**Background**

An operator of robot cells runs its own handling robots and pays for their repairs. A pinion turns the main joint of each robot. The operator needs a planetary gearhead to stand in line between the servo motor and that pinion. A joint that stops halts the cell, and a worn gearhead should be rebuilt, not scrapped.

**Goals**

- Ratio 22; 1,100 N m at the output while accelerating, in both directions.
- 20,000 h at a mean of 550 N m and 2,000 rpm at the motor; top motor speed 5,000 rpm.
- Tilting moment of 3,600 N m from the pinion, whose teeth lie 35 mm beyond the output face.
- Backlash of 1.5 arc minutes at most.
- Works with the motor up, down or level.
- Motor changed on the machine; oil changed with the motor fitted; bearings, seals and gears replaced in the operator's workshop.
- A later motor with another flange or a thinner shaft needs few new parts.
- Factory cost of about €2,200.

**Constraints**

- 800 a year.
- At most 210 x 240 mm across and 240 mm from motor face to output face; at most 25 kg.
- Pinion: flange after ISO 9409-1 size 80, with pilot 100 h7, recess 50 H7 and twelve M12 threads on 80 mm.
- Machine: eight M12 screws at x ±80.5, y ±64.5 and x ±61.3, y ±84.2 mm. The gearhead must shift at least 5 mm either way along y to set the pinion's mesh.
- Motor: shaft 24 k6 x 50, pilot 110 j6, four M8 screws on 130 mm, peak 60 N m. The servo drive can limit torque.
- Indoors, 0 to 40 °C; the oil may reach 90 °C.
- The maker is a machine shop that turns, mills and hobs. It has no gear-flank grinder and cannot nitride.

**Design reasoning**

## What the pinion and the motor ask

At ratio 22 the output turns at 5,000/22 = 227 rpm. Full torque takes 1,100/22 = 50 N m at the motor, or about 53 with losses. The motor's 60 N m would give 1,320 N m before losses, so the drive must limit it.

I place the rear main bearing's pressure centre 145 mm from the pinion's teeth. About that point the tilting moment is 3,600/0.145 = 24.8 kN of side force.

## Where the layout is decided

| Choice | Option | At the brief's limits | Result |
|---|---|---|---|
| Stages | One | Ring 21 times the sun: a 116 mm ring leaves a 5.5 mm sun | No |
| | Two | 4.125 x 5.333 = 22 exactly | Chosen |
| Main bearings | Side by side at the flange | 24.8 x 103/35.5 = 72 kN on the front one | No |
| | One each side of the output ring teeth | 3,600/0.0775 = 46 kN | Chosen |
| Output planets | Three | 1,100/(3 x 0.0358) = 10.2 kN per pin; needle life, an estimated 22,000 h with four, falls to 22,000 x 0.75^3.33 = 8,400 h | No |
| | Four | 7.7 kN per pin, 3.4 mm between tips | Chosen |
| | Five | Centres 42.1 mm apart, tips 47.2 mm across | They collide |
| Output housing | From a solid block | 188 x 214.6 x 79 mm of steel is 25 kg | No |
| | Cast | Metal only where needed | Chosen |

Both bearing loads take the front reaction at the middle of its bearing, which is on the safe side.

## Gears that share the load

All teeth are helical, at 12 degrees. The input stage has 32, 34 and 100 teeth of module 0.9 and three planets. The output stage has 21, 35 and 91 teeth of module 1.25 and four planets, 32 mm wide.

The output sun carries 1,100/5.333 = 206 N m. Its helix pushes with 4 x 3.84 x tan 12° = 3.3 kN, either way. The sun is pressed into the intermediate carrier, and the two float as one without a radial bearing, so the sun centres itself among its planets. A needle thrust bearing at each end takes the push, and a ground shim takes out the end play.

Each output planet runs on two needle cages, each input planet on one, over hardened pins held at both ends.

## Where 1.5 arc minutes goes

Play at the flange is each mesh's play plus that of the needles, divided by the planets' orbit:

- Output stage: (0.006 + 0.002)/35.8 mm = 0.77 arc minutes.
- Input stage: (0.008 + 0.002)/30.4 mm, divided by 5.333 = 0.21.

The total is 0.98. Flanks left as hardened would spoil it: 0.02 mm more at each output mesh adds 1.9 arc minutes. Suns and planets therefore go to an outside flank grinder, hobbed with 0.05 mm of stock per flank, and planets are matched.

The rings stay in tempered steel, with their teeth cut in it. No heat treatment warps them afterwards, and the price aim is spared two more outside operations. Their tooth roots are rounded to 0.35 of the module against reversing load.

## Holding the pinion's side load

The main bearings are tapered rollers, 110 x 150 x 25 in front and 95 x 130 x 23 behind, mounted back to back. A nut on M95 x 1.5 draws the rear cone against a ground shim to set the preload. Class P5 keeps the planets centred in their ring.

The flange and both planet cheeks are one piece, the output carrier, so no joint lies between flange and cheeks. The planets enter through four side windows.

Eighteen M5 screws on 158 mm join the output housing to the ring gear housing. With 10 kN each and friction of 0.15 they hold 18 x 10 x 0.15 x 0.079 = 2.1 kN m, against 1.1. The pilot takes the rear bearing's side force.

The plate is held in its slots by friction. Eight M12 screws at 40 kN, on thick washers that span the slots, give 8 x 40 x 0.15 = 48 kN. Side force and torque together ask for 24.8 + 1,100/103 = 35.5 kN. The washers aren't in the model yet and must be specified to the operator.

## Gripping a motor that may change

A slit hub holds a slit sleeve, and a clamp ring with one M8 screw squeezes both onto the shaft. The grip is estimated at 175 N m, still to be tested. A thinner shaft takes another sleeve; another flange takes another adapter. A matched pair of sealed ball bearings keeps the helical thrust off the motor. The clamp screw is reached through a plugged hole in the adapter.

## Pieces and how they are made

At 800 a year one casting pattern pays; the rest comes from bar, tube and strip.

| Piece | Material | Process | What it asks of the shape |
|---|---|---|---|
| Output housing | Ductile iron | Sand-cast, turned, milled, seats ground, zinc-plated | Bores open from both ends |
| Ring gear housing, input ring gear | 42CrMo4, as tempered | Turned from tube, teeth shaped on the lathe | Run-out at both ends of the teeth |
| Output and intermediate carriers | 42CrMo4 | Turned, windows milled, pin seats bored | Seats in line through both cheeks |
| Suns, planets | 16MnCr5 | Turned, hobbed, case-hardened, ground | Sun shanks thinner than the tooth roots |
| Planet pins | 100Cr6 | Turned, hardened, ground | Stepped, so only the last millimetres press |
| Input housing, motor adapter | Aluminium 6061-T6 | Turned from bar, milled, drilled | Low torque or conical washers where screw heads bear on it |
| Clamping hub, clamp ring | 42CrMo4 | Turned, slit; hub ground | Straight slits that a saw can reach |
| Preload nut, slit sleeve | C45 | Turned | Plain rings |
| Two shims | Spring steel | Laser-cut, ground | Flat |

Bearings, needle cages, thrust washers, seals, O-rings, retaining rings, plugs, dowels and screws are bought.

## Oil at any angle

There is no vent, because a vent would leak in some positions. Both lip seals are pressure types for 1 bar; I estimate 0.65 bar at 90 °C, to be tested. The fill is 240 cm³ for level work and 390 cm³ for upright work. The gearhead has no cables or hoses.

## Together and apart

1. Screw the ring gear housing to the output housing and press in both bearing cups.
2. Fit planets and pins to the output carrier and wind it into the ring. Add shim, rear cone and nut, set the preload and lock the nut.
3. Wind in the intermediate carrier with its sun and planets, then fit the input housing with its ring gear.
4. Wind in the hub with bearings and sun. Fit retaining ring, seals, sleeve and clamp; fill with oil; add the adapter.

For repairs, 3 mm of each cup's back is left bare for a puller. Output pins are drawn by an M8 thread, and input pins are knocked out from below.

## Check against the brief

| Target | Verdict |
|---|---|
| Ratio 22 | Met, exactly |
| 1,100 N m | To be tested; output sun flanks estimated at 1,220 MPa |
| 5,000 rpm | To be tested; the input seal is ordered for it |
| 20,000 h | To be tested; output needles estimated at 22,000 h; all other bearings and the teeth still to be calculated |
| 3,600 N m tilting | To be tested; 46 kN on the front bearing, to be compared with its static rating |
| 1.5 arc minutes | 0.98 calculated; to be measured on each unit |
| Any position | To be tested; the fill is chosen for the position |
| Size | Met: 188 x 214.6 x 214 mm, against 210 x 240 x 240 |
| 25 kg | Estimated at 22 kg; to be weighed |
| 5 mm shift each way | Met: (25 − 12)/2 = 6.5 mm |
| Pinion, machine and motor faces | Met in nominal size: pilot 100, recess 50, twelve M12 on 80 mm; eight slots at the given places; motor recess 110, four M8 on 130 mm. The h7 and H7 limits must go on the drawings |
| Motor change on the machine | Met, with a 6 mm key through the 14.5 mm access hole; an arm loaded by gravity must be supported first |
| Oil change with the motor fitted | Met: the plugs lie 47.5 and 88 mm from the motor face, and the adapter ends at 39.8; but they must face up for filling, so the gearhead may have to leave the machine |
| Workshop rebuild | Not shown yet: bearings, seals and gears come out, but new shims must be ground to suit, and new planets matched. Either the operator's workshop can do both, which I must ask, or we supply graded shims and matched sets |
| Later motor | Met for thinner shafts and other flanges, with a new sleeve and adapter |
| 0 to 40 °C, oil up to 90 °C | To be tested; 0.65 bar estimated, against seals ordered for 1 bar |
| €2,200 | Not costed; parts, shop hours and outside work must be priced before release; served by the casting, the tempered rings and flank grinding only on suns and planets |

Still open:

- The output gears may run only about 24 K warmer than their ring before the play is gone, and the input gears 40 K; both are estimates. The real difference must be measured at top speed in air at 0 °C. If it is larger, the planets need thinner teeth; 0.005 mm less in the output stage still keeps within 1.5 arc minutes.
- Backlash depends on an outside grinder, who must first confirm flank grade 4 of ISO 1328.
- The gears can be driven backward, so a joint loaded by gravity needs a motor brake. That brake leaves with the motor, and the arm would then fall. The service instructions, still to be written, must therefore begin with the arm: it is lowered onto a stand or hung from a hoist, rated for the arm and its load, before the clamp screw, the motor or the gearhead is loosened. This relies on the fitter, so it isn't enough: the operator must be asked for a locking pin on the robot that holds the arm without the motor.

design.py (build123d, millimetres) builds the pieces and their assembly, and ends with product, the parts list, where each made piece names the folder of its shop programs. Its other words: bodies: what moves as one, the first standing still; joins: how the copies of a body hold; joints: a tree, each at 0 in the pose drawn; flexible: thin and springy; couples: gears, screws, belts and cables; order: each copy with the way it comes from, and how far; show: about six seconds of the product at work; planet: wheels on a carrier; part_of: the larger machine; yearly: how many are made in a year; spec: the ratings, loads, sizes and flows of such a product. Part 1 of 2:

FILE: design.py
"""Two-stage helical planetary servo gearhead, ratio 22, with a flange output and a slotted mounting plate."""

import math
from collections import namedtuple

from build123d import *


Corner = namedtuple("Corner", "d z chamfer radius", defaults=(0, 0))  # a corner of a turned outline
Groove = namedtuple("Groove", "lip floor z width")  # diameters of its lip and floor, and its lower flank
Drilled = namedtuple("Drilled", "d depth drill reach pitch sink", defaults=(0, 0))  # a hole tapped (pitch) or reamed to depth in a drilled one; sink: its countersink
Gear = namedtuple("Gear", "module teeth helix thinned")  # helix: + is right-handed; thinned: mm off each tooth
Stage = namedtuple("Stage", "sun planet ring count z width lead_in bore cages window tail nose")  # tail, nose: the pin's lengths in the two cheeks
Bearing = namedtuple("Bearing", "bore outside width count cup", defaults=(0, 0))  # count: its balls or rollers
Screw = namedtuple("Screw", "d length head socket")
Clip = namedtuple("Clip", "groove free thickness")  # a retaining ring: diameters in the groove and at its free edge
Port = namedtuple("Port", "y z spot hole")  # an oil port at the rear: its mouth, the depth of its spot face, and the thread under that

# ---- Heights above the motor face
Z_FACE = 214  # output face
Z_RIM = 207  # rim of the output housing
Z_PLATE = 166.5  # top of the mounting plate
Z_SEAM = 128  # output housing to ring gear housing
Z_JOINT = 97.5  # ring gear housing to input housing
Z_FLANGE = 63.5  # underside of the input housing's flange
Z_NECK = 40  # lower end of its neck
Z_ADAPTER = 37.5  # top of the adapter's square
Z_END = 25.5  # end face of the input housing
Z_FRONT = 169  # back of the front cup
Z_REAR = 127  # back of the rear cup
CAGE_ROOM = 5  # kept free behind each cup, where the bearing's cage stands out
Z_RING = Z_FRONT - CAGE_ROOM  # top of the output ring teeth
Z_TAIL = 95.5  # rear end of the output carrier
Z_LEDGE = 67  # seat of the input ring gear
Z_INPUT = 36.5  # lower face of the input bearings
Z_HUB = 5.5  # lower end of the clamping hub

# ---- Fits, on the diameter
EDGE = 0.5  # usual edge break
SLIP = 0.03  # clearance of the adapter's pilot and of the clamp ring, H7/g6
PILOT_FIT = 0.015  # mean interference of each short pilot that centres a ring gear, H6/m5: the screws draw it home
SEAT = 0.01  # interference of a ball bearing's inner ring, k5
MAIN_SEAT = 0.04  # interference of the main bearings' cones and cups
NOSE_FIT, TAIL_FIT = 0.03, 0.01  # interference of a planet pin; its tail is only just tight, so that the rear bearing's seat stays round
DRIVE_FIT = 0.05  # interference of the input sun: it holds 160 N m
SUN_FIT = 0.06  # interference of the output sun in the intermediate carrier: it holds 500 N m, without play
SWELL = 0.03  # by which the input sun widens the hub
DOWEL_FIT, DOWEL_PLAY = 0.01, 0.2  # a dowel is m6 in one piece and free in the other, which it only clocks
CENTRING = 0.2  # clearance of a washer or thrust cage on what centres it
SEAL_FIT, CAP_FIT = 0.3, 0.7  # oversize of a lip seal's rubber coat, and of the rubber cap
DRILL_POINT = 140

# ---- Gearing: 132/32 x 112/21 = 22 exactly. Tooth counts
HELIX, PRESSURE_ANGLE = 12, 20
# The output sun and the intermediate carrier float as one between two thrust bearings, and centre themselves in the teeth.
# Play at the output flange: 0.77 arc minutes from the output stage and 0.21 from the input stage; no other joint in the drive has any.
# That takes suns and planets whose flanks are ground after hardening, and planets matched to their ring, sun and needles.
OUTPUT_BACKLASH, INPUT_BACKLASH = 0.006, 0.008  # at each mesh; enough for gears that run 24 and 40 K warmer than their ring
FLANK_GRADE, CROWNING = 4, 0.005  # ISO 1328; the crowning is not drawn
FLANK_STOCK = 0.05  # left by the hob on each flank of the gears that go to the grinder
ROOT_RADIUS = 0.35  # at the roots of both rings' teeth, as a share of the module; the hob rounds those of suns and planets by itself
NEEDLE_PLAY = 0.002
WASHER_D, WASHER_T, END_PLAY = 29, 1, 0.2  # thrust washers of the planets
WINDOW_CORNER, BED_DEPTH = 4.2, 0.3  # each washer slides along a shallow bed, which guides it and stops it in line with the pin
BED_W = WASHER_D + CENTRING + 2 * WINDOW_CORNER
# At full torque and with a load factor of 1.55, the output teeth see 1220 MPa on the flank and 400 at the root
OUTPUT = Stage(Gear(1.25, 21, HELIX, 0), Gear(1.25, 35, -HELIX, OUTPUT_BACKLASH), Gear(1.25, 91, -HELIX, 0), count=4,
               z=Z_REAR + CAGE_ROOM, width=Z_RING - Z_REAR - CAGE_ROOM, lead_in=1, bore=22, cages=2, window=50, tail=12, nose=12)
INPUT = Stage(Gear(0.9, 32, HELIX, 0), Gear(0.9, 34, -HELIX, INPUT_BACKLASH), Gear(0.9, 100, -HELIX, 0), count=3,
              z=67.5, width=20, lead_in=0.7, bore=24, cages=1, window=BED_W, tail=5.5, nose=5.4)
# A pin's nose and raceway pass freely through cheek, washers and needles; only its last few millimetres are pressed
PIN_D, NOSE_D, RACEWAY_RELIEF, PIN_LEAD = 16, 15, 0.01, 0.8
RACEWAY_D = PIN_D - RACEWAY_RELIEF
PIN_THREAD, PIN_FEED_D = Drilled(8, 9, 6.8, 9, 1.25), 2  # the output pins are hollow, for oil, and are drawn out by this thread
KNOCK_OUT_D = 5  # under each input pin
SEAT_STOCK, SEAT_RUN_OUT, SEAT_STEP = 0.2, 0.5, 1  # a pin seat is drilled that much smaller and deeper than it is bored; its step lies that far inside the cheek


def pitch_d(gear):
    return gear.module * gear.teeth / math.cos(math.radians(gear.helix))


def tip_d(gear, inside=False):
    return pitch_d(gear) + (-2 if inside else 2) * gear.module


def twist(gear, rise):
    """Degrees by which the teeth wind over that height."""
    return math.degrees(2 * rise * math.tan(math.radians(gear.helix)) / pitch_d(gear))


def lead(gear):
    return 360 / twist(gear, 1)


def orbit(stage):
    """Distance of the planets from the centreline."""
    return (pitch_d(stage.sun) + pitch_d(stage.planet)) / 2


def ratio(stage):
    return 1 + stage.ring.teeth / stage.sun.teeth


def window_span(stage):
    """Heights of the washers' beds in the floor and the roof of a carrier's windows."""
    return stage.z - WASHER_T - END_PLAY / 2, stage.z + stage.width + WASHER_T + END_PLAY / 2


def window_height(stage):
    floor, roof = window_span(stage)
    return roof - floor


def window_cuts(stage, reach):
    """Width, height and the distance from the centreline at which it ends: of a window, and of the washers' beds in it."""
    return [(stage.window, window_height(stage) - 2 * BED_DEPTH, reach), (BED_W, window_height(stage), orbit(stage) - (WASHER_D + CENTRING) / 2)]


def pin_length(stage):
    return stage.tail + window_height(stage) + stage.nose


def circle(diameter, count, start=0):
    """Evenly spaced points on a pitch circle."""
    return [tuple(Vector(diameter / 2, 0).rotate(Axis.Z, start + 360 * k / count))[:2] for k in range(count)]


# ---- Bought parts
# Both main bearings are of tolerance class P5: they keep the planets centred in their ring, and the flange true
FRONT_BEARING = Bearing(110, 150, 25, 38, cup=20)  # 32922
REAR_BEARING = Bearing(95, 130, 23, 35, cup=18)  # 32919
FRONT_ABUTMENT, REAR_ABUTMENT, CONE_ABUTMENT = 140, 122, 101  # catalogue sizes: the shoulders behind both cups, and at the rear cone's small face
CAGE_T, CAGE_PROUD = 1.2, 2  # their pressed cages
UPPER_THRUST, LOWER_THRUST = Bearing(30, 47, 2), Bearing(60, 85, 3)  # AXK 3047 and 6085, for the output sun's thrust of 3.3 kN either way
# With the motor upward the input bearings stand above the oil, so they are sealed and greased for life
INPUT_BEARING = Bearing(35, 55, 10, 14)  # 61907-2RZ, a matched pair without end play
SHIELD_T, SHIELD_GAP = 0.5, 0.2  # their seals, which stop short of the inner ring
# The housing has no vent, so both lip seals are of the pressure type; its short, stiff lip is drawn as a plain one
OUTPUT_SEAL, INPUT_SEAL = (125, 150, 12), (40, 62, 7)  # sizes of DIN 3760: shaft, bore, width
SEAL_MARKS, SEAL_MARK_CIRCLE, SEAL_MARK = 24, 140, (5, 1, 0.6)
SEAL_BEAD = Groove(146.5, 147.5, OUTPUT_SEAL[2] - 0.5, 0.5)  # sets off the seal's rim
BORE_CLIP, HUB_CLIP = Clip(58, 49, 2), Clip(33, 40, 1.5)  # DIN 472-55, DIN 471-35
CLIP_PLAY = 0.1  # of a retaining ring in its groove
CLIP_SHIM_T = 0.5  # each shim is picked and lapped so that it holds its retaining ring against the far flank
BORE_SHIM, HUB_SHIM = (45.1, 54.9), (35.1, 44.9)  # DIN 988: 45 x 55, 35 x 45
UPPER_O_RING, LOWER_O_RING = (142, 2), (126, 1.5)  # bore, cord
SQUEEZE, GROOVE_WIDTH = 0.2, 1.4  # as shares of the cord
CAP_D, CAP_T = 10, 4
RING_SCREW, HOUSING_SCREW, CLAMP_SCREW = Screw(5, 25, 8.5, 4), Screw(6, 35, 10, 5), Screw(8, 20, 13, 6)  # ISO 4762
ADAPTER_SCREW, INPUT_RING_SCREW, KEEPER_SCREW = Screw(5, 20, 8.5, 4), Screw(4, 30, 7, 3), Screw(4, 12, 7, 3)  # ISO 4762
LOCK_SCREW = Screw(4, 6, 4, 2)  # ISO 4026
OIL_PLUG, ACCESS_PLUG, PLUG_HEAD = Screw(8, 8, 12, 4), Screw(16, 12, 21, 8), 3  # DIN 908
SPRING_WASHER, PLUG_WASHER = (5.3, 11, 1.2), (8.2, 11.5, 1)  # DIN 6796 pressed flat, DIN 7603
RING_DOWEL, INPUT_DOWEL = (5, 20), (4, 16)  # ISO 8734
CLEARANCE = {4: 4.5, 5: 5.5, 6: 6.6, 8: 9}  # ISO 273, medium

# ---- Output housing
HOUSING_D, SKIRT_D, SPIGOT_D = 166, 171, 146
PLATE_W, PLATE_L, PLATE_T, PLATE_R, PLATE_CROWN = 188, 214.6, 14, 33, 700
RELIEF_DEPTH, RELIEF_L, RELIEF_RAMP, RELIEF_R = 1.5, 82, 4, 12  # the sides guide the unit at their ends only
SLOT_W, SLOT_L = 13.5, 25  # for M12 screws
SLOTS = [(sx * x, sy * y) for x, y in ((80.5, 64.5), (61.3, 84.2)) for sx in (1, -1) for sy in (1, -1)]
PLATE_HOLE_X, PLATE_HOLE_Y, PIN_HOLE_D, JACK_D, JACK_PITCH = 42, 90, 9.5, 10, 1.5
PIN_HOLES = [(-PLATE_HOLE_X, -PLATE_HOLE_Y), (PLATE_HOLE_X, PLATE_HOLE_Y)]
JACK_HOLES = [(PLATE_HOLE_X, -PLATE_HOLE_Y), (-PLATE_HOLE_X, PLATE_HOLE_Y)]
ADJUSTER = Drilled(6, 12, 5, 15, 1)  # in each end of the plate, for the screw that sets the pinion's mesh
RIM_HOLE, RIM_HOLES = Drilled(2.5, 5, 2.5, 5), circle(155, 8)
RING_CIRCLE = 158  # the ring screws go in from outside, under the blue band, and hold 2100 N m by friction at the seam
RING_SCREWS, RING_DOWELS = circle(RING_CIRCLE, 18), circle(RING_CIRCLE, 1, 90)
RING_THREAD, RING_DOWEL_HOLE = Drilled(5, 13, 4.2, 16, 0.8), Drilled(5, 8, 4.8, 10)
SEAL_BORE_D = OUTPUT_SEAL[1] + 0.05  # H8: the front cup passes through it
Z_SEAL = Z_RIM - OUTPUT_SEAL[2] - 0.3
Z_UNDER_PLATE = Z_PLATE - PLATE_T
Z_SHOULDER = Z_RING + 0.5  # the ring gear seats at the seam, not here
HOUSING_OUTSIDE = [Corner(SKIRT_D, Z_SEAM, EDGE), Corner(SKIRT_D, Z_UNDER_PLATE, radius=2), Corner(PLATE_W - 6, Z_UNDER_PLATE),
                   Corner(PLATE_W - 6, Z_PLATE), Corner(HOUSING_D, Z_PLATE, radius=3), Corner(HOUSING_D, Z_RIM, EDGE)]
# The shoulder leaves 3 mm of the cup's back bare all round, for a drift or puller
HOUSING_BORE = [Corner(SPIGOT_D, Z_SEAM, 1), Corner(SPIGOT_D, Z_SHOULDER), Corner(FRONT_ABUTMENT, Z_SHOULDER, EDGE), Corner(FRONT_ABUTMENT, Z_FRONT),
                Corner(FRONT_BEARING.outside - MAIN_SEAT, Z_FRONT), Corner(FRONT_BEARING.outside - MAIN_SEAT, Z_SEAL - 3),
                Corner(SEAL_BORE_D, Z_SEAL - 1), Corner(SEAL_BORE_D, Z_RIM, EDGE)]

# ---- Ring gear housing
BAND_D, BAND_R, WAIST_D, Z_WAIST = 170, 8, 148, 106
RING_PILOT_L, RING_RELIEF_D = 10, SPIGOT_D - 0.5  # the spigot fits only next to the seam
RING_COUNTERBORE_D, Z_RING_SCREW = 9, 114
RING_DOWEL_SOCKET = Drilled(RING_DOWEL[0] + DOWEL_PLAY, 13, RING_DOWEL[0] + DOWEL_PLAY, 13, sink=6.2)
Z_TEETH = OUTPUT.z - 1
HOUSING_THREAD, HOUSING_CIRCLE, HOUSING_START = Drilled(6, 12, 5, 15, 1), 139, 20
HOUSING_SCREWS = circle(HOUSING_CIRCLE, 8, HOUSING_START)
RING_OUTSIDE = [Corner(WAIST_D, Z_JOINT, 0.3), Corner(WAIST_D, Z_WAIST), Corner(BAND_D, Z_WAIST, radius=BAND_R), Corner(BAND_D, Z_SEAM, 0.3),
                Corner(SPIGOT_D + PILOT_FIT, Z_SEAM, radius=0.8), Corner(SPIGOT_D + PILOT_FIT, Z_SEAM + RING_PILOT_L),
                Corner(RING_RELIEF_D, Z_SEAM + RING_PILOT_L + 1.5), Corner(RING_RELIEF_D, Z_RING, 1)]
RING_BORE = [Corner(REAR_BEARING.outside - MAIN_SEAT, Z_JOINT, EDGE), Corner(REAR_BEARING.outside - MAIN_SEAT, Z_REAR, radius=0.8), Corner(REAR_ABUTMENT, Z_REAR),
             Corner(REAR_ABUTMENT, Z_TEETH), Corner(tip_d(OUTPUT.ring, True), Z_TEETH), Corner(tip_d(OUTPUT.ring, True), Z_RING, OUTPUT.lead_in)]
UPPER_GLAND = Groove(SPIGOT_D + PILOT_FIT, SPIGOT_D - 2 * UPPER_O_RING[1] * (1 - SQUEEZE), Z_SEAM + 2, UPPER_O_RING[1] * GROOVE_WIDTH)

# ---- Output carrier; its face is ISO 9409-1 size 80, with twelve M12 for the high torque
PILOT_D, RECESS_D, RECESS_DEPTH, BOLT_CIRCLE = 100, 50, 19, 80
FLANGE_THREAD, FLANGE_HOLES = Drilled(12, 18, 10.2, 23, 1.75, sink=12.6), circle(BOLT_CIRCLE, 12)
INDEX_HOLE, INDEX_AT = Drilled(4.5, 8, 4.5, 8), circle(90, 1, 105)
CARRIER_D, CARRIER_BORE_D, TAIL_BORE_D, WINDOW_REACH = 109.5, 34, 49, 11.8  # behind the seal
SHIM_BORE_D, SHIM_T = REAR_BEARING.bore + 1.2, 1  # the shim is ground to the thickness that gives the preload
NUT_THREAD, NUT_PITCH = REAR_BEARING.bore, 1.5
WASHER_RECESS = 0.7  # the depth to which a thrust bearing's washer is let in
Z_CONE = Z_FRONT + FRONT_BEARING.width
Z_NUT = Z_REAR - REAR_BEARING.width
Z_THRUST = 122  # seat of the upper thrust bearing
Z_RECESS = Z_FACE - RECESS_DEPTH
CARRIER_OUTSIDE = [Corner(NUT_THREAD, Z_TAIL, 1.2), Corner(NUT_THREAD, Z_NUT - 1), Corner(REAR_BEARING.bore + MAIN_SEAT, Z_NUT + 1),
                   Corner(REAR_BEARING.bore + MAIN_SEAT, Z_REAR + SHIM_T, radius=0.5), Corner(CONE_ABUTMENT, Z_REAR + SHIM_T, 0.3),
                   Corner(CONE_ABUTMENT, OUTPUT.z, radius=1.5), Corner(CARRIER_D, OUTPUT.z, EDGE), Corner(CARRIER_D, Z_FRONT - 1),
                   Corner(FRONT_BEARING.bore + MAIN_SEAT, Z_FRONT + 1), Corner(FRONT_BEARING.bore + MAIN_SEAT, Z_CONE, radius=0.8), Corner(OUTPUT_SEAL[0], Z_CONE, EDGE),
                   Corner(OUTPUT_SEAL[0], Z_RIM, 1), Corner(PILOT_D, Z_RIM, radius=1.5), Corner(PILOT_D, Z_FACE, EDGE)]
CARRIER_BORE = [Corner(TAIL_BORE_D, Z_TAIL, 1), Corner(TAIL_BORE_D, Z_THRUST - WASHER_RECESS - 1), Corner(UPPER_THRUST.outside + CENTRING, Z_THRUST - WASHER_RECESS),
                Corner(UPPER_THRUST.outside + CENTRING, Z_THRUST), Corner(CARRIER_BORE_D, Z_THRUST),
                Corner(CARRIER_BORE_D, Z_RECESS - 12), Corner(CAP_D - 2, Z_RECESS - 12), Corner(CAP_D - 2, Z_RECESS - CAP_T),
                Corner(CAP_D, Z_RECESS - CAP_T), Corner(CAP_D, Z_RECESS), Corner(RECESS_D, Z_RECESS, radius=1), Corner(RECESS_D, Z_FACE, EDGE)]
THREAD_RELIEF = Groove(NUT_THREAD + 1, NUT_THREAD - 2.3, Z_NUT - 1.5, 3)
Z_OUTPUT_PIN = window_span(OUTPUT)[0] - OUTPUT.tail
PIN_ENTRY = Drilled(PIN_D + 0.1, Z_OUTPUT_PIN - Z_TAIL, PIN_D + 0.1, Z_OUTPUT_PIN - Z_TAIL)  # a loose lead before the press fit

# ---- Preload nut
NUT_D, NUT_T = 112, 11
Z_NUT_END = Z_NUT - NUT_T
NUT_OUTSIDE = [Corner(NUT_D, Z_NUT_END, EDGE), Corner(NUT_D, Z_NUT, 1.5)]
NUT_BORE = [Corner(NUT_THREAD, Z_NUT_END, 0.2), Corner(NUT_THREAD, Z_NUT, 0.2)]
SPANNER_HOLE, SPANNER_HOLES = Drilled(4, 4.5, 4, 4.5), circle((NUT_D + NUT_THREAD) / 2, 4, 45)
Z_LOCK, NUT_ANGLE = Z_TAIL + 3.5, 180 / OUTPUT.count  # the lock screw bears between two pin seats
LOCK_TILT = 15  # it slants to the motor side, so that a straight driver passes the end of the ring gear housing
LOCK_TIP_D = 3  # its brass tip spares the carrier's thread
LOCK_RUN = (NUT_D - NUT_THREAD) / 2 / math.cos(math.radians(LOCK_TILT))  # along the screw, through the nut's wall
LOCK_HEAD = LOCK_SCREW.length + LOCK_TIP_D / 2 * math.tan(math.radians(LOCK_TILT))  # along the screw, from the carrier's thread

# ---- Output sun and intermediate carrier
SUN_SHANK_D, Z_SUN, Z_SUN_TOP = 23, 90.5, Z_RING + 1.5  # the solid shank sees 86 MPa of shear at full torque
Z_SUN_TEETH = OUTPUT.z - 6  # the teeth rise from the shank on a cone
OUTPUT_SUN_OUTSIDE = [Corner(SUN_SHANK_D + SUN_FIT, Z_SUN, 1), Corner(SUN_SHANK_D + SUN_FIT, Z_SUN_TEETH),
                      Corner(tip_d(OUTPUT.sun), OUTPUT.z - 1), Corner(tip_d(OUTPUT.sun), Z_SUN_TOP, OUTPUT.lead_in)]
MIDDLE_D, MIDDLE_HUB_D, MIDDLE_BORE_D, MIDDLE_REACH = 89, 43.5, 38, 9
Z_MIDDLE, Z_MIDDLE_TOP = 59, Z_TAIL - 1  # the lower thrust bearing's seat, and the top of the upper cheek
Z_MIDDLE_HUB = Z_THRUST - UPPER_THRUST.width - 2 * WASHER_T
Z_MIDDLE_FOOT, Z_MIDDLE_ROOF, Z_MIDDLE_NOSE = Z_MIDDLE - WASHER_RECESS, window_span(INPUT)[1] - BED_DEPTH, Z_THRUST - WASHER_T - 0.2
MIDDLE_OUTSIDE = [Corner(MIDDLE_D, Z_MIDDLE_FOOT, EDGE), Corner(MIDDLE_D, Z_MIDDLE_TOP, EDGE), Corner(MIDDLE_HUB_D, Z_MIDDLE_TOP),
                  Corner(MIDDLE_HUB_D, Z_MIDDLE_HUB, 0.3), Corner(UPPER_THRUST.bore - CENTRING, Z_MIDDLE_HUB), Corner(UPPER_THRUST.bore - CENTRING, Z_MIDDLE_NOSE, EDGE)]
MIDDLE_BORE = [Corner(LOWER_THRUST.outside + CENTRING, Z_MIDDLE_FOOT, 0.2), Corner(LOWER_THRUST.outside + CENTRING, Z_MIDDLE), Corner(MIDDLE_BORE_D, Z_MIDDLE, EDGE),
               Corner(MIDDLE_BORE_D, Z_MIDDLE_ROOF), Corner(SUN_SHANK_D - 4, Z_MIDDLE_ROOF), Corner(SUN_SHANK_D - 4, Z_SUN),  # the sun stops on this lip
               Corner(SUN_SHANK_D - SEAT_STOCK, Z_SUN), Corner(SUN_SHANK_D - SEAT_STOCK, Z_SUN + SEAT_RUN_OUT), Corner(SUN_SHANK_D, Z_SUN + SEAT_RUN_OUT),
               Corner(SUN_SHANK_D, Z_MIDDLE_HUB - 1), Corner(SUN_SHANK_D + 1, Z_MIDDLE_HUB + 1), Corner(SUN_SHANK_D + 1, Z_MIDDLE_NOSE)]
Z_INPUT_PIN = window_span(INPUT)[1] + INPUT.tail
Z_LOWER_THRUST = Z_MIDDLE - LOWER_THRUST.width - 2 * WASHER_T
THRUST_SHIM = (LOWER_THRUST.bore + 0.4, LOWER_THRUST.outside, SHIM_T)  # ground until the two thrust bearings have no end play

# ---- Input ring gear
INPUT_RING_D, INPUT_RING_T, INPUT_RING_CIRCLE, INPUT_RING_PILOT_L = 116, 20, 106, 8
INPUT_RING_SCREWS, INPUT_RING_DOWELS = circle(INPUT_RING_CIRCLE, 8, 22.5), circle(INPUT_RING_CIRCLE, 1)
INPUT_DOWEL_SOCKET = Drilled(INPUT_DOWEL[0] + DOWEL_PLAY, 11, INPUT_DOWEL[0] + DOWEL_PLAY, 11, sink=5)  # blind, so that the dowel can't wander into the gears
INPUT_RING_OUTSIDE = [Corner(INPUT_RING_D + PILOT_FIT, Z_LEDGE, 1), Corner(INPUT_RING_D + PILOT_FIT, Z_LEDGE + INPUT_RING_T, EDGE)]
INPUT_RING_BORE = [Corner(tip_d(INPUT.ring, True), Z_LEDGE), Corner(tip_d(INPUT.ring, True), Z_LEDGE + INPUT_RING_T, INPUT.lead_in)]

# ---- Input housing
FLANGE_D, NECK_D, ADAPTER_PILOT_D = 152, 115, 110
INPUT_SPIGOT_D, INPUT_MOUTH_D, CAVITY_D = REAR_BEARING.outside - MAIN_SEAT + PILOT_FIT, 120, 95
Z_SPIGOT = Z_JOINT + 6  # it stays more than CAGE_ROOM short of the rear cup
Z_BEARINGS_TOP = Z_INPUT + 2 * INPUT_BEARING.width
Z_BOSS, Z_FLOOR = Z_MIDDLE - WASHER_T, Z_LOWER_THRUST - SHIM_T  # the lower thrust bearing lies round this boss
POCKET_D, POCKET_DEPTH, POCKETS = 21, 8.5, circle(145, 8, HOUSING_START)
INPUT_OUTSIDE = [Corner(ADAPTER_PILOT_D - SLIP, Z_END, EDGE), Corner(ADAPTER_PILOT_D - SLIP, Z_NECK), Corner(NECK_D, Z_NECK, 0.3), Corner(NECK_D, Z_FLANGE, radius=2),
                 Corner(FLANGE_D, Z_FLANGE, EDGE), Corner(FLANGE_D, 74, radius=10), Corner(WAIST_D, 83, radius=30), Corner(WAIST_D, Z_JOINT, 0.3),
                 Corner(INPUT_SPIGOT_D, Z_JOINT), Corner(INPUT_SPIGOT_D, Z_SPIGOT, EDGE)]
INPUT_BORE = [Corner(INPUT_SEAL[1], Z_END, EDGE), Corner(INPUT_SEAL[1], Z_END + INPUT_SEAL[2]), Corner(INPUT_BEARING.outside, Z_END + INPUT_SEAL[2], 0.3),
              Corner(INPUT_BEARING.outside, Z_BEARINGS_TOP), Corner(50, Z_BEARINGS_TOP), Corner(50, Z_BOSS),
              Corner(LOWER_THRUST.bore - CENTRING, Z_BOSS, EDGE), Corner(LOWER_THRUST.bore - CENTRING, Z_FLOOR), Corner(CAVITY_D, Z_FLOOR), Corner(CAVITY_D, Z_LEDGE),
              Corner(INPUT_RING_D, Z_LEDGE), Corner(INPUT_RING_D, Z_LEDGE + INPUT_RING_PILOT_L), Corner(INPUT_MOUTH_D, Z_LEDGE + INPUT_RING_PILOT_L + 5),
              Corner(INPUT_MOUTH_D, Z_SPIGOT, EDGE)]
LOWER_GLAND = Groove(REAR_BEARING.outside, REAR_BEARING.outside - 2 * LOWER_O_RING[1] * (1 - SQUEEZE), Z_JOINT + 1, LOWER_O_RING[1] * GROOVE_WIDTH)
BORE_CLIP_GROOVE = Groove(INPUT_BEARING.outside, BORE_CLIP.groove, Z_INPUT - CLIP_SHIM_T - BORE_CLIP.thickness, BORE_CLIP.thickness + CLIP_PLAY)
LEDGE_THREAD, LEDGE_DOWEL_HOLE = Drilled(4, 12.5, 3.3, 15, 0.7), Drilled(4, 6, 3.8, 8)
ADAPTER_THREAD, ADAPTER_SCREWS = Drilled(5, 12, 4.2, 15, 0.8), circle(100, 4, 22.5)
PLUG_SPOT_D, PLUG_PITCH = 13, 1
DRAIN = Port(NECK_D / 2, 47.5, 2, Drilled(8, 8.5, 7, 13.5, PLUG_PITCH))  # both plugs are reached with the motor fitted
FILLER = Port(WAIST_D / 2, 88, 4.5, Drilled(8, 12, 7, 14, PLUG_PITCH))
SUMP_HOLE, SUMP_AT = Drilled(4.5, Z_FLOOR - DRAIN.z, 4.5, Z_FLOOR - DRAIN.z), [(0, 45)]  # from the floor down to the drain

# ---- Clamping hub, input sun, clamp ring and sleeve; for a motor shaft of 24 k6 x 50
SHAFT_D, HUB_BORE_D, COLLET_D, SHANK_D = 24, 28, 34, 22
SHAFT_PLAY = 0.03  # the fitted sleeve's bore is 24 F7
CLAMP_D, CLAMP_T, CLAMP_X, CLAMP_SEAT = 64, 19, 24, 7  # with its screw at 37.5 N m, the clamp holds about 175 N m
SLEEVE_L, SLIT_W, HUB_SLIT_L = 17, 1.5, 18.5  # the hub is slit past the sleeve
Z_HUB_TOP, Z_SHANK, Z_CLAMP = 65.5, 51.5, Z_HUB + CLAMP_T / 2
KEEPER_SEAT, KEEPER_SPOT_D, KEEPER_HOLE_D = 27, 7.5, 4.3  # the keeper screw seats in the clamp ring; its tip, free in the hub, keeps the slack ring on and the slits in line
UPPER_SEAT_D = INPUT_BEARING.bore + SEAT - SWELL  # ground under size where the sun is pressed in
HUB_OUTSIDE = [Corner(COLLET_D - SLIP, Z_HUB, EDGE), Corner(COLLET_D - SLIP, Z_HUB + CLAMP_T, radius=0.5), Corner(INPUT_SEAL[0] - 1.5, Z_HUB + CLAMP_T),
               Corner(INPUT_SEAL[0], Z_HUB + CLAMP_T + 1.5), Corner(INPUT_SEAL[0], Z_INPUT, 0.3), Corner(INPUT_BEARING.bore + SEAT, Z_INPUT, radius=0.5),
               Corner(INPUT_BEARING.bore + SEAT, Z_SHANK), Corner(UPPER_SEAT_D, Z_SHANK + 2), Corner(UPPER_SEAT_D, Z_HUB_TOP, 1)]
HUB_BORE = [Corner(HUB_BORE_D, Z_HUB, EDGE), Corner(HUB_BORE_D, Z_HUB + SLEEVE_L), Corner(SHAFT_D + 1, Z_HUB + SLEEVE_L), Corner(SHAFT_D + 1, Z_SHANK, radius=0.8),
            Corner(SHANK_D, Z_SHANK), Corner(SHANK_D, Z_HUB_TOP, 0.8)]
HUB_CLIP_GROOVE = Groove(INPUT_BEARING.bore + 1, HUB_CLIP.groove, Z_BEARINGS_TOP + CLIP_SHIM_T - CLIP_PLAY, HUB_CLIP.thickness + CLIP_PLAY)
Z_INPUT_TEETH = INPUT.z - 1
INPUT_SUN_OUTSIDE = [Corner(SHANK_D + DRIVE_FIT, Z_SHANK, 0.8), Corner(SHANK_D + DRIVE_FIT, Z_HUB_TOP, radius=0.5), Corner(27, Z_HUB_TOP, 0.3), Corner(27, Z_INPUT_TEETH),
                     Corner(tip_d(INPUT.sun), Z_INPUT_TEETH), Corner(tip_d(INPUT.sun), INPUT.z + INPUT.width, INPUT.lead_in)]
CLAMP_OUTSIDE = [Corner(CLAMP_D, 0, 1), Corner(CLAMP_D, CLAMP_T, 1)]
CLAMP_BORE = [Corner(COLLET_D, 0, 0.3), Corner(COLLET_D, CLAMP_T, EDGE)]
CLAMP_NOTCH_W = 14
BALANCE_HOLE, BALANCE_HOLES = Drilled(9.5, 15, 9.5, 15), circle(49, 1, 184) + circle(49, 1, 214)  # opposite the notch and the slits
SLEEVE_SPRING = 0.08  # the sleeve closes by this much in the hub, and so stays in without a motor
SLEEVE_OUTSIDE = [Corner(HUB_BORE_D + SLEEVE_SPRING, 0, 0.3), Corner(HUB_BORE_D + SLEEVE_SPRING, SLEEVE_L, EDGE)]
SLEEVE_BORE = [Corner(SHAFT_D + SHAFT_PLAY + SLEEVE_SPRING, 0, EDGE), Corner(SHAFT_D + SHAFT_PLAY + SLEEVE_SPRING, SLEEVE_L, 0.3)]

# ---- Motor adapter; its face takes a servo motor flange after IEC 60072 (pilot 110 j6, four M8 on 130)
ADAPTER_W, ADAPTER_CORNER, ADAPTER_RIM_D, ADAPTER_BORE_D = 120, 7, 117, 72
MOTOR_PILOT_D, MOTOR_PILOT_PLAY, MOTOR_PILOT_DEPTH, MOTOR_CIRCLE = 110, 0.05, 4.5, 130  # the recess is F7, so the hub centres the motor
MOTOR_THREAD, MOTOR_HOLES = Drilled(8, 16, 6.8, 20, 1.25), circle(MOTOR_CIRCLE, 4, 45)
Z_ADAPTER_RIM, Z_ADAPTER_SCREW, ADAPTER_SPOT_D = Z_NECK - 0.2, Z_END - 10, 12
ADAPTER_OUTSIDE = [Corner(ADAPTER_W - 0.2, 0), Corner(ADAPTER_W - 0.2, Z_ADAPTER), Corner(ADAPTER_RIM_D, Z_ADAPTER, radius=1.2), Corner(ADAPTER_RIM_D, Z_ADAPTER_RIM, EDGE)]
ADAPTER_BORE = [Corner(MOTOR_PILOT_D + MOTOR_PILOT_PLAY, 0, EDGE), Corner(MOTOR_PILOT_D + MOTOR_PILOT_PLAY, MOTOR_PILOT_DEPTH), Corner(ADAPTER_BORE_D, MOTOR_PILOT_DEPTH, EDGE),
                Corner(ADAPTER_BORE_D, Z_END, EDGE), Corner(ADAPTER_PILOT_D, Z_END), Corner(ADAPTER_PILOT_D, Z_ADAPTER_RIM, EDGE)]
ACCESS_SPOT_D, ACCESS_HOLE = 22, Drilled(16, 18, 14.5, 53, 1.5)  # at the rear, in line with the clamp screw

# ---- Ratings
RATIO = ratio(INPUT) * ratio(OUTPUT)
TORQUE = 1100  # N m at the output while accelerating
MOTOR_TORQUE = 60
TILTING = 3600  # N m about the pressure centre of the rear main bearing
Z_PIVOT, Z_PINION = Z_REAR - 23, Z_FACE + 35  # that centre, and the teeth of the customer's pinion
GRAMS = 22000

ON_BASE = (Align.CENTER, Align.CENTER, Align.MIN)
HANGING = (Align.CENTER, Align.CENTER, Align.MAX)


# ---- Sketches and cutters that several pieces share
def section(outside, bore=None, foot=0):
    """Half the section of a turned piece, with its lower face at z = foot."""
    base = outside[0].z - foot
    corners = outside + (bore or [Corner(0, outside[0].z), Corner(0, outside[-1].z)])[::-1]
    with BuildSketch(Plane.XZ) as sketch:
        with BuildLine():
            Polyline(*[(c.d / 2, c.z - base) for c in corners], close=True)
        make_face()
        for c in corners:
            vertex = sketch.vertices().sort_by_distance((c.d / 2, c.z - base, 0))[0]
            if c.chamfer:
                chamfer(vertex, c.chamfer)
            elif c.radius:
                fillet(vertex, c.radius)
    return sketch.sketch


def groove_section(groove, base):
    with BuildSketch(Plane.XZ) as sketch:
        with Locations((min(groove.lip, groove.floor) / 2, groove.z - base)):
            Rectangle(abs(groove.lip - groove.floor) / 2, groove.width, align=Align.MIN)
    return sketch.sketch


def cutter(hole):
    """What a blind hole takes away, with its mouth at z = 0 and its drill point below."""
    point = hole.drill / 2 / math.tan(math.radians(DRILL_POINT / 2))
    with BuildPart() as tool:
        Cylinder(hole.d / 2, hole.depth, align=HANGING)
        Cylinder(hole.drill / 2, hole.reach, align=HANGING)
        with Locations((0, 0, -hole.reach)):
            Cone(0, hole.drill / 2, point, align=HANGING)
        if hole.sink:
            Cone(0, hole.sink / 2, hole.sink / 2, align=HANGING)
    return tool.part


def seat_depths(stage, entry):
    """Diameter and drilled depth of both parts of a pin seat, where the pin's tail lies entry under the mouth."""
    return (PIN_D, entry + pin_length(stage) - stage.nose + SEAT_STEP), (NOSE_D, entry + pin_length(stage))


def pin_seat(stage, entry):
    """The stepped seat through both cheeks, with its mouth at z = 0; the pin stops on its flat floor."""
    with BuildPart() as seat:
        for d, depth in seat_depths(stage, entry):
            Cylinder((d - SEAT_STOCK) / 2, depth, align=HANGING)
            Cylinder(d / 2, depth - SEAT_RUN_OUT, align=HANGING)
        Cone(0, (PIN_D + EDGE) / 2, (PIN_D + EDGE) / 2, align=HANGING)
    return seat.part


def flank(gear, inside=False):
    """Radius and half angle along the involute of one tooth; for an internal gear, of one gap."""
    radius = pitch_d(gear) / 2
    pressure = math.atan(math.tan(math.radians(PRESSURE_ANGLE)) / math.cos(math.radians(gear.helix)))
    base = radius * math.cos(pressure)
    half = math.pi / 2 / gear.teeth + (1 if inside else -1) * gear.thinned / 2 / radius + math.tan(pressure) - pressure
    low, high = max(base, radius - 1.25 * gear.module), radius + 1.25 * gear.module
    rolls = [math.sqrt((r / base) ** 2 - 1) for r in (low, high)]
    rolls = [rolls[0] + (rolls[1] - rolls[0]) * k / 5 for k in range(6)]
    return [(base * math.hypot(1, t), math.degrees(half - t + math.atan(t))) for t in rolls]


def teeth(gear, z, height, inside=False, turned=0):
    """A toothed prism from z upward, wound to the helix, with a tooth on +x before it is turned. Its tips stand over the blank."""
    side, step = flank(gear, inside), 360 / gear.teeth
    root = pitch_d(gear) / 2 - 1.25 * gear.module
    at = lambda r, angle: Vector(r, 0, z).rotate(Axis.Z, angle + turned)
    with BuildLine() as tooth:
        rising = Spline(*[at(r, -angle) for r, angle in side])
        falling = Spline(*[at(r, angle) for r, angle in side[::-1]])
        Line(rising @ 1, falling @ 0)
        if inside:
            fillet(tooth.vertices().sort_by_distance((0, 0, z))[-2:], ROOT_RADIUS * gear.module)
        foot = [at(root, side[0][1]), at(root, step - side[0][1])] if side[0][0] > root + 0.01 else []
        Polyline(falling @ 1, *foot, at(side[0][0], step - side[0][1]))
    outline = Face(Wire([edge.rotate(Axis.Z, k * step) for k in range(gear.teeth) for edge in tooth.edges()]))
    return Solid.extrude_linear_with_rotation(outline, (0, 0, z), (0, 0, height), twist(gear, height))


def gaps(gear, z, height):
    """What the hob takes from a blank between z and z + height."""
    with BuildPart() as waste:
        with Locations((0, 0, z)):
            Cylinder(tip_d(gear) / 2 + 2, height, align=ON_BASE)
        add(teeth(gear, z - 1, height + 2, turned=twist(gear, -1)), mode=Mode.SUBTRACT)
    return waste.part


def gap_angle(stage, z):
    """Where a gap of the ring lies at that height, so that a tooth stands behind the first planet."""
    return 180 / stage.ring.teeth + twist(stage.ring, z - stage.z)


def windows(stage, base, reach):
    """The openings through which the planets go into their carrier, down to reach from the centreline."""
    with BuildPart() as waste:
        for k in range(stage.count):
            for width, height, end in window_cuts(stage, reach):
                with BuildSketch(Plane.YZ.rotated((0, 0, 360 * k / stage.count)).offset(end)):
                    with Locations((0, stage.z + stage.width / 2 - base)):
                        RectangleRounded(width, height, WINDOW_CORNER)
                extrude(amount=pitch_d(stage.ring) / 2)
    return waste.part


def plate_outline():
    with BuildSketch() as plate:
        Rectangle(PLATE_W, PLATE_L + 2)
        for side in (1, -1):
            with Locations((0, side * (PLATE_L / 2 - PLATE_CROWN))):
                Circle(PLATE_CROWN, mode=Mode.INTERSECT)
        fillet(plate.vertices(), PLATE_R)
        with PolarLocations((PLATE_W - RELIEF_DEPTH) / 2, 2):
            Trapezoid(RELIEF_L + 2 * RELIEF_RAMP, RELIEF_DEPTH, math.degrees(math.atan2(RELIEF_DEPTH, RELIEF_RAMP)), rotation=90, mode=Mode.SUBTRACT)
        fillet([v for v in plate.vertices() if abs(abs(v.Y) - RELIEF_L / 2) < 0.01], RELIEF_R)
    return plate.sketch


def facing_down(z):
    return Location((0, 0, z), (180, 0, 0))


def mouths(points, z, down=False):
    """Places of holes in a face that looks up or down."""
    return [Location((x, y, z), (180 * down, 0, 0)) for x, y in points]


def rear(x, y, z):
    """A place on a face that looks to +y."""
    return Location((x, y, z), (-90, 0, 0))


def lock_seat(base=0):
    """Where the lock screw's axis meets the nut's thread; z points out along the screw."""
    return rear(0, NUT_THREAD / 2, Z_LOCK - base) * Rot(-LOCK_TILT, 0, 0)


# ---- Made pieces; each stands on z = 0, about its axis
def make_output_housing():
    base = Z_SEAM
    with BuildPart() as housing:
        with BuildSketch(Plane.XY.offset(Z_UNDER_PLATE - base)):
            add(plate_outline())
            with Locations(*SLOTS):
                SlotOverall(SLOT_L, SLOT_W, rotation=90, mode=Mode.SUBTRACT)
            with Locations(*PIN_HOLES):
                Circle(PIN_HOLE_D / 2, mode=Mode.SUBTRACT)
        extrude(amount=PLATE_T)
        chamfer(housing.edges().filter_by(Plane.XY), EDGE)
        Cylinder(SKIRT_D / 2 + 3, Z_RIM - base, align=ON_BASE, mode=Mode.SUBTRACT)
        revolve(section(HOUSING_OUTSIDE, HOUSING_BORE), Axis.Z)
        with Locations(*JACK_HOLES):
            Hole(JACK_D / 2)
        with Locations(*mouths(RING_SCREWS, 0, down=True)):
            add(cutter(RING_THREAD), mode=Mode.SUBTRACT)
        with Locations(*mouths(RING_DOWELS, 0, down=True)):
            add(cutter(RING_DOWEL_HOLE), mode=Mode.SUBTRACT)
        with Locations(*mouths(RIM_HOLES, Z_RIM - base)):
            add(cutter(RIM_HOLE), mode=Mode.SUBTRACT)
        with PolarLocations(0, 2):
            with Locations(rear(0, PLATE_L / 2, Z_PLATE - PLATE_T / 2 - base)):
                add(cutter(ADJUSTER), mode=Mode.SUBTRACT)
    return housing.part


def make_ring_gear_housing():
    # The teeth are cut last in the tempered steel and never quenched, so they stay true and tough; they see 590 MPa on the flank.
    base = Z_JOINT
    with BuildPart() as ring:
        revolve(section(RING_OUTSIDE, RING_BORE), Axis.Z)
        revolve(groove_section(UPPER_GLAND, base), Axis.Z, mode=Mode.SUBTRACT)
        with Locations(*mouths(RING_SCREWS, 0, down=True)):
            CounterBoreHole(CLEARANCE[5] / 2, RING_COUNTERBORE_D / 2, Z_RING_SCREW - base, Z_SEAM - base)
        with Locations(*mouths(RING_DOWELS, Z_SEAM - base)):
            add(cutter(RING_DOWEL_SOCKET), mode=Mode.SUBTRACT)
        with Locations(*mouths(HOUSING_SCREWS, 0, down=True)):
            add(cutter(HOUSING_THREAD), mode=Mode.SUBTRACT)
        add(teeth(OUTPUT.ring, Z_TEETH - 1 - base, Z_RING - Z_TEETH + 2, True, gap_angle(OUTPUT, Z_TEETH - 1)), mode=Mode.SUBTRACT)
    return ring.part


def make_output_carrier():
    base = Z_TAIL
    with BuildPart() as carrier:
        revolve(section(CARRIER_OUTSIDE, CARRIER_BORE), Axis.Z)
        revolve(groove_section(THREAD_RELIEF, base), Axis.Z, mode=Mode.SUBTRACT)
        add(windows(OUTPUT, base, WINDOW_REACH), mode=Mode.SUBTRACT)
        with Locations(*mouths(circle(2 * orbit(OUTPUT), OUTPUT.count), 0, down=True)):
            add(pin_seat(OUTPUT, Z_OUTPUT_PIN - base), mode=Mode.SUBTRACT)
            add(cutter(PIN_ENTRY), mode=Mode.SUBTRACT)
        with Locations(*mouths(FLANGE_HOLES, Z_FACE - base)):
            add(cutter(FLANGE_THREAD), mode=Mode.SUBTRACT)
        with Locations(*mouths(INDEX_AT, Z_FACE - base)):
            add(cutter(INDEX_HOLE), mode=Mode.SUBTRACT)
    return carrier.part


def make_preload_nut():
    base = Z_NUT_END
    with BuildPart() as nut:
        revolve(section(NUT_OUTSIDE, NUT_BORE), Axis.Z)
        with Locations(*mouths(SPANNER_HOLES, 0, down=True)):
            add(cutter(SPANNER_HOLE), mode=Mode.SUBTRACT)
        with Locations(lock_seat(base)):
            Hole(LOCK_SCREW.d / 2, 2 * LOCK_RUN)
    return nut.part


def make_preload_shim():
    with BuildPart() as shim:
        Cylinder(CONE_ABUTMENT / 2, SHIM_T, align=ON_BASE)
        Hole(SHIM_BORE_D / 2)
    return shim.part


def make_thrust_shim():
    bore, outside, thickness = THRUST_SHIM
    with BuildPart() as shim:
        Cylinder(outside / 2, thickness, align=ON_BASE)
        Hole(bore / 2)
    return shim.part


def planet_outline(stage):
    raceway = stage.bore - RACEWAY_RELIEF + NEEDLE_PLAY
    return ([Corner(tip_d(stage.planet), 0, stage.lead_in), Corner(tip_d(stage.planet), stage.width, stage.lead_in)],
            [Corner(raceway, 0, 0.3), Corner(raceway, stage.width, 0.3)])


def planet(stage):
    with BuildPart() as wheel:
        revolve(section(*planet_outline(stage)), Axis.Z)
        add(teeth(stage.planet, -1, stage.width + 2, turned=twist(stage.planet, -1)), mode=Mode.INTERSECT)
    return wheel.part


def make_output_planet():
    return planet(OUTPUT)


def make_input_planet():
    return planet(INPUT)


def pin_outline(stage):
    """From the tail to the nose."""
    length = pin_length(stage)
    return [Corner(PIN_D + TAIL_FIT, 0, EDGE), Corner(PIN_D + TAIL_FIT, stage.tail - 0.5), Corner(RACEWAY_D, stage.tail), Corner(RACEWAY_D, length - stage.nose),
            Corner(NOSE_D + NOSE_FIT, length - stage.nose + PIN_LEAD), Corner(NOSE_D + NOSE_FIT, length, PIN_LEAD)]


def make_output_pin():
    # The oil hole lies between the two needle cages, where no needle runs over it, so the pin needs no clocking
    with BuildPart() as axle:
        revolve(section(pin_outline(OUTPUT)), Axis.Z)
        Hole(PIN_THREAD.drill / 2)
        Cylinder(PIN_THREAD.d / 2, PIN_THREAD.depth, align=ON_BASE, mode=Mode.SUBTRACT)
        with Locations(Location((0, 0, OUTPUT.tail + window_height(OUTPUT) / 2), (0, 90, 0))):
            Cylinder(PIN_FEED_D / 2, PIN_D, align=ON_BASE, mode=Mode.SUBTRACT)
    return axle.part


def make_input_pin():
    with BuildPart() as axle:
        revolve(section(pin_outline(INPUT)), Axis.Z)
    return axle.part


def make_output_sun():
    with BuildPart() as sun:
        revolve(section(OUTPUT_SUN_OUTSIDE), Axis.Z)
        add(gaps(OUTPUT.sun, Z_SUN_TEETH - Z_SUN, Z_SUN_TOP - Z_SUN_TEETH), mode=Mode.SUBTRACT)
    return sun.part


def make_intermediate_carrier():
    base = Z_MIDDLE_FOOT
    with BuildPart() as carrier:
        revolve(section(MIDDLE_OUTSIDE, MIDDLE_BORE), Axis.Z)
        add(windows(INPUT, base, MIDDLE_REACH), mode=Mode.SUBTRACT)
        with Locations(*mouths(circle(2 * orbit(INPUT), INPUT.count), Z_MIDDLE_TOP - base)):
            add(pin_seat(INPUT, Z_MIDDLE_TOP - Z_INPUT_PIN), mode=Mode.SUBTRACT)
            Hole(KNOCK_OUT_D / 2, Z_MIDDLE_TOP - base)
    return carrier.part


def make_input_ring_gear():
    # Its teeth are made like those of the ring gear housing
    with BuildPart() as ring:
        revolve(section(INPUT_RING_OUTSIDE, INPUT_RING_BORE), Axis.Z)
        with Locations(*INPUT_RING_SCREWS):
            Hole(CLEARANCE[4] / 2)
        with Locations(*mouths(INPUT_RING_DOWELS, 0, down=True)):
            add(cutter(INPUT_DOWEL_SOCKET), mode=Mode.SUBTRACT)
        add(teeth(INPUT.ring, -1, INPUT_RING_T + 2, True, gap_angle(INPUT, Z_LEDGE - 1)), mode=Mode.SUBTRACT)
    return ring.part


def make_input_sun():
    base = Z_SHANK
    with BuildPart() as sun:
        revolve(section(INPUT_SUN_OUTSIDE), Axis.Z)
        add(gaps(INPUT.sun, Z_INPUT_TEETH - base, INPUT_SUN_OUTSIDE[-1].z - Z_INPUT_TEETH), mode=Mode.SUBTRACT)
    return sun.part


def make_input_housing():
    base = Z_END
    with BuildPart() as housing:
        revolve(section(INPUT_OUTSIDE, INPUT_BORE), Axis.Z)
        for groove in (LOWER_GLAND, BORE_CLIP_GROOVE):
            revolve(groove_section(groove, base), Axis.Z, mode=Mode.SUBTRACT)
        with Locations(*mouths(POCKETS, Z_FLANGE - base)):
            Cylinder(POCKET_D / 2, POCKET_DEPTH, align=ON_BASE, mode=Mode.SUBTRACT)
        with Locations(*HOUSING_SCREWS):
            Hole(CLEARANCE[6] / 2)
        with Locations(*mouths(INPUT_RING_SCREWS, Z_LEDGE - base)):
            add(cutter(LEDGE_THREAD), mode=Mode.SUBTRACT)
        with Locations(*mouths(INPUT_RING_DOWELS, Z_LEDGE - base)):
            add(cutter(LEDGE_DOWEL_HOLE), mode=Mode.SUBTRACT)
        with Locations(*mouths(ADAPTER_SCREWS, 0, down=True)):
            add(cutter(ADAPTER_THREAD), mode=Mode.SUBTRACT)
        with Locations(*mouths(SUMP_AT, Z_FLOOR - base)):
            add(cutter(SUMP_HOLE), mode=Mode.SUBTRACT)
        for port in (DRAIN, FILLER):
            with Locations(rear(0, port.y - port.spot, port.z - base)):
                Cylinder(PLUG_SPOT_D / 2, 2 * port.spot, align=ON_BASE, mode=Mode.SUBTRACT)
                add(cutter(port.hole), mode=Mode.SUBTRACT)
    return housing.part


def make_clamping_hub():
    with BuildPart() as hub:
        revolve(section(HUB_OUTSIDE, HUB_BORE), Axis.Z)
        revolve(groove_section(HUB_CLIP_GROOVE, Z_HUB), Axis.Z, mode=Mode.SUBTRACT)
        for angle in (0, 90):
            Box(2 * COLLET_D, SLIT_W, HUB_SLIT_L, rotation=(0, 0, angle), align=ON_BASE, mode=Mode.SUBTRACT)
        with Locations(rear(0, COLLET_D / 2, Z_CLAMP - Z_HUB)):
            Hole(KEEPER_HOLE_D / 2, COLLET_D / 2)
    return hub.part


def make_clamp_ring():
    with BuildPart() as ring:
        revolve(section(CLAMP_OUTSIDE, CLAMP_BORE), Axis.Z)
        Box(CLAMP_D, SLIT_W, CLAMP_T, align=(Align.MIN, Align.CENTER, Align.MIN), mode=Mode.SUBTRACT)
        with BuildSketch(Plane(rear(CLAMP_X, CLAMP_SEAT, CLAMP_T / 2))):
            SlotCenterPoint((CLAMP_D / 2, 0), (0, 0), CLAMP_NOTCH_W)
        extrude(amount=CLAMP_D / 2, mode=Mode.SUBTRACT)
        with Locations(rear(CLAMP_X, CLAMP_SEAT, CLAMP_T / 2)):
            Hole(CLEARANCE[CLAMP_SCREW.d] / 2, CLAMP_SEAT)
            Hole(CLAMP_SCREW.d / 2, CLAMP_D)
        with Locations(rear(0, CLAMP_D / 2, CLAMP_T / 2)):
            CounterBoreHole(KEEPER_SCREW.d / 2, KEEPER_SPOT_D / 2, CLAMP_D / 2 - KEEPER_SEAT, CLAMP_D / 2)
        with Locations(*mouths(BALANCE_HOLES, 0, down=True)):
            add(cutter(BALANCE_HOLE), mode=Mode.SUBTRACT)
    return ring.part

def make_slit_sleeve():
    with BuildPart() as sleeve:
        revolve(section(SLEEVE_OUTSIDE, SLEEVE_BORE), Axis.Z)
        Box(HUB_BORE_D, SLIT_W, SLEEVE_L, align=(Align.MIN, Align.CENTER, Align.MIN), mode=Mode.SUBTRACT)
    return sleeve.part


def make_motor_adapter():
    with BuildPart() as adapter:
        with BuildSketch() as square:
            Rectangle(ADAPTER_W, ADAPTER_W)
            chamfer(square.vertices(), ADAPTER_CORNER)
            Circle(ADAPTER_RIM_D / 2, mode=Mode.SUBTRACT)
        extrude(amount=Z_ADAPTER)
        revolve(section(ADAPTER_OUTSIDE, ADAPTER_BORE), Axis.Z)
        with Locations(*mouths(MOTOR_HOLES, 0, down=True)):
            add(cutter(MOTOR_THREAD), mode=Mode.SUBTRACT)
        with Locations(*mouths(ADAPTER_SCREWS, 0, down=True)):
            CounterBoreHole(CLEARANCE[5] / 2, ADAPTER_SPOT_D / 2, Z_ADAPTER_SCREW + SPRING_WASHER[2], Z_END)
        with Locations(rear(CLAMP_X, ADAPTER_W / 2, Z_CLAMP)):
            Hole(ACCESS_SPOT_D / 2, PLUG_HEAD)
            add(cutter(ACCESS_HOLE), mode=Mode.SUBTRACT)
    return adapter.part


# ---- Bought pieces
def washer(bore, outside, thickness):
    with BuildPart() as ring:
        Cylinder(outside / 2, thickness, align=ON_BASE)
        Hole(bore / 2)
    return ring.part


def socket_screw(screw, socket_depth, top, shape=None):
    """The shank points to -z from the face that bears on the work; shape is its outline if that isn't a plain head and shank."""
    shape = shape or [Corner(screw.d, -screw.length, 0.1 * screw.d), Corner(screw.d, 0), Corner(screw.head, 0), Corner(screw.head, top, 0.4)]
    with BuildPart() as bolt:
        revolve(section(shape, foot=-screw.length), Axis.Z)
        with BuildSketch(Plane.XY.offset(top)):
            RegularPolygon(screw.socket / 2, 6, major_radius=False)
        extrude(amount=-socket_depth, mode=Mode.SUBTRACT)
    return bolt.part


def cap_screw(screw):
    return socket_screw(screw, 0.55 * screw.d, screw.d)


def make_lock_screw():
    s = LOCK_SCREW
    return socket_screw(s, 2.5, 0, [Corner(s.d, -s.length, (s.d - LOCK_TIP_D) / 2), Corner(s.d, 0)])


def dowel(d, length):
    with BuildPart() as rod:
        Cylinder((d + DOWEL_FIT) / 2, length, align=ON_BASE)
        chamfer(rod.edges().filter_by(GeomType.CIRCLE), 0.1 * d)
    return rod.part


def o_ring(gland, cord):
    with BuildPart() as ring:
        Torus((gland.lip + gland.floor) / 4, cord / 2)
    return ring.part


def retaining_ring(clip):
    with BuildPart() as ring:
        add(washer(*sorted((clip.groove, clip.free)), clip.thickness))
        Box(clip.groove, clip.groove / 10, clip.thickness, align=(Align.MIN, Align.CENTER, Align.MIN), mode=Mode.SUBTRACT)
    return ring.part


def lip_seal(shaft, bore, width, marked=False):
    """Its closed face is on top and its lip points down, to the oil."""
    r, R, w = shaft / 2, (bore + SEAL_FIT) / 2, width
    with BuildPart() as seal:
        with BuildSketch(Plane.XZ):
            with BuildLine():
                Polyline((R - 0.5, 0), (R, 0.8), (R, w), (r + 4.3, w), (r + 4, w - 1.2), (r + 3.2, w - 1.2), (r + 2.6, w - 0.3), (r, w - 0.8), (r + 1.2, w - 2.5),
                         (r - 0.2, 0.3 * w), (r + 1, 0.12 * w), (r + 3, 0.12 * w), (r + 3, w - 2.6), (R - 2, w - 2.6), (R - 2, 0), close=True)
            make_face()
        revolve(axis=Axis.Z)
        if marked:
            revolve(groove_section(SEAL_BEAD, 0), Axis.Z, mode=Mode.SUBTRACT)
            with Locations((0, 0, w)):
                with PolarLocations(SEAL_MARK_CIRCLE / 2, SEAL_MARKS):
                    Box(*SEAL_MARK, align=HANGING, mode=Mode.SUBTRACT)
    return seal.part


def make_centre_cap():
    with BuildPart() as cap:
        Cylinder((CAP_D + CAP_FIT) / 2, CAP_T, align=ON_BASE)
        Cylinder(CAP_D / 2 - 1.5, CAP_T - 1.5, align=ON_BASE, mode=Mode.SUBTRACT)
    return cap.part


def raceways(b):
    """Diameters of a tapered bearing's raceways at the cup's back and front: the cup's two, then the cone's."""
    depth = b.outside - b.bore
    return b.bore + 0.6 * depth, b.bore + 0.83 * depth, b.bore + 0.25 * depth, b.bore + 0.43 * depth


def bearing_cup(b):
    small, large, _, _ = raceways(b)
    with BuildPart() as cup:
        revolve(section([Corner(b.outside, 0, 1), Corner(b.outside, b.cup, EDGE)], [Corner(small, 0), Corner(large, b.cup)]), Axis.Z)
    return cup.part


def bearing_cone(b):
    """The inner ring with its rollers and their cage; the large rib is on top."""
    cup_small, cup_large, small, large = raceways(b)
    with BuildPart() as cone:
        revolve(section([Corner(small, 0), Corner(large, b.cup), Corner(large + 3, b.cup), Corner(large + 3, b.width, EDGE)],
                        [Corner(b.bore, 0, EDGE), Corner(b.bore, b.width, 1)]), Axis.Z)
        outer, inner = (Vector((d1 - d0) / 2, 0, b.cup).normalized() for d0, d1 in ((cup_small, cup_large), (small, large)))
        along = (outer + inner).normalized()
        start = Vector((cup_small + small) / 4 - 0.05, 0, 0) + along * 3
        radii = [(point - Vector(cup_small / 2, 0, 0)).cross(outer).length / along.dot(outer) - 0.005 for point in (start, start + along * (b.cup - 4))]
        with PolarLocations(0, b.count):
            with Locations(Plane(start, z_dir=along)):
                Cone(*radii, b.cup - 4, align=ON_BASE)
        cage = [(2 * (start.X + (z - start.Z) * along.X / along.Z), z) for z in (-CAGE_PROUD, b.cup + CAGE_PROUD)]
        revolve(section([Corner(d + 2 * CAGE_T, z) for d, z in cage], [Corner(d, z) for d, z in cage], foot=-CAGE_PROUD), Axis.Z)
    return cone.part


def ball_ring(b, inner):
    """One ring of a ball bearing; the inner one carries the balls, the outer one the two seals."""
    pitch, depth = (b.bore + b.outside) / 2, b.outside - b.bore
    ball = 0.28 * depth
    low, high = (b.bore, b.bore + 0.3 * depth) if inner else (b.outside - 0.3 * depth, b.outside)
    with BuildPart() as ring:
        revolve(section([Corner(high, 0, EDGE), Corner(high, b.width, EDGE)], [Corner(low, 0, EDGE), Corner(low, b.width, EDGE)]), Axis.Z)
        with Locations((0, 0, b.width / 2)):
            if inner:
                with PolarLocations(pitch / 2, b.count):
                    Sphere(ball / 2 - 0.005)
            else:
                Torus(pitch / 2, ball / 2, mode=Mode.SUBTRACT)
        if not inner:
            with Locations((0, 0, EDGE), (0, 0, b.width - EDGE - SHIELD_T)):
                add(washer(2 * pitch - low + 2 * SHIELD_GAP, low, SHIELD_T))
    return ring.part


def needle_cage(stage):
    needle, pitch, width = (stage.bore - PIN_D) / 2, (stage.bore + PIN_D) / 2 - RACEWAY_RELIEF + NEEDLE_PLAY / 2, stage.width / stage.cages
    with BuildPart() as cage:
        add(washer(pitch - needle / 2, pitch + needle / 2, width - 0.2))
        with Locations((0, 0, 1.5)):
            with PolarLocations(pitch / 2, int(2 * pitch / needle)):
                Cylinder(needle / 2, width - 3.2, align=ON_BASE)
    return cage.part


def thrust_cage(b):
    # The room that the cage and its needles sweep
    return washer(b.bore, b.outside, b.width)


# ---- Places
def at(z, angle=0):
    return Location((0, 0, z), (0, 0, angle))


def on_pins(stage, z):
    return [Rot(0, 0, 360 * k / stage.count) * Pos(orbit(stage), 0, z) for k in range(stage.count)]


def sun_angle(stage, z):
    """Turns a sun whose teeth begin at z into mesh: a planet with an even count shows it a gap, one with an odd count a tooth."""
    return twist(stage.sun, z - stage.z) + stage.planet.teeth % 2 * 180 / stage.sun.teeth


def planet_places(stage):
    """Each planet stands as the first would after rolling round the ring to its pin."""
    return [place * Rot(0, 0, (180 - 360 * k * stage.ring.teeth / stage.count) / stage.planet.teeth) for k, place in enumerate(on_pins(stage, stage.z))]


def washer_places(stage):
    floor, roof = window_span(stage)
    return on_pins(stage, floor) + on_pins(stage, roof - WASHER_T)


def cage_places(stage):
    return [place for row in range(stage.cages) for place in on_pins(stage, stage.z + 0.1 + row * stage.width / stage.cages)]


def race_places(b, z):
    """The two washers of a thrust bearing that stands on z."""
    return [at(z), at(z + WASHER_T + b.width)]


PLUG_PLACES = [rear(0, port.y - port.spot, port.z) for port in (DRAIN, FILLER)]

if __name__ == "__main__":
    output_planet, input_planet, output_pin, input_pin = make_output_planet(), make_input_planet(), make_output_pin(), make_input_pin()
    output_cage, input_cage = needle_cage(OUTPUT), needle_cage(INPUT)
    output_washer, input_washer = (washer(PIN_D + 0.1, WASHER_D, WASHER_T) for _ in range(2))
    upper_race, lower_race = (washer(b.bore, b.outside, WASHER_T) for b in (UPPER_THRUST, LOWER_THRUST))
    input_inner, input_outer = ball_ring(INPUT_BEARING, True), ball_ring(INPUT_BEARING, False)
    ring_screw, housing_screw, adapter_screw, input_ring_screw = map(cap_screw, (RING_SCREW, HOUSING_SCREW, ADAPTER_SCREW, INPUT_RING_SCREW))
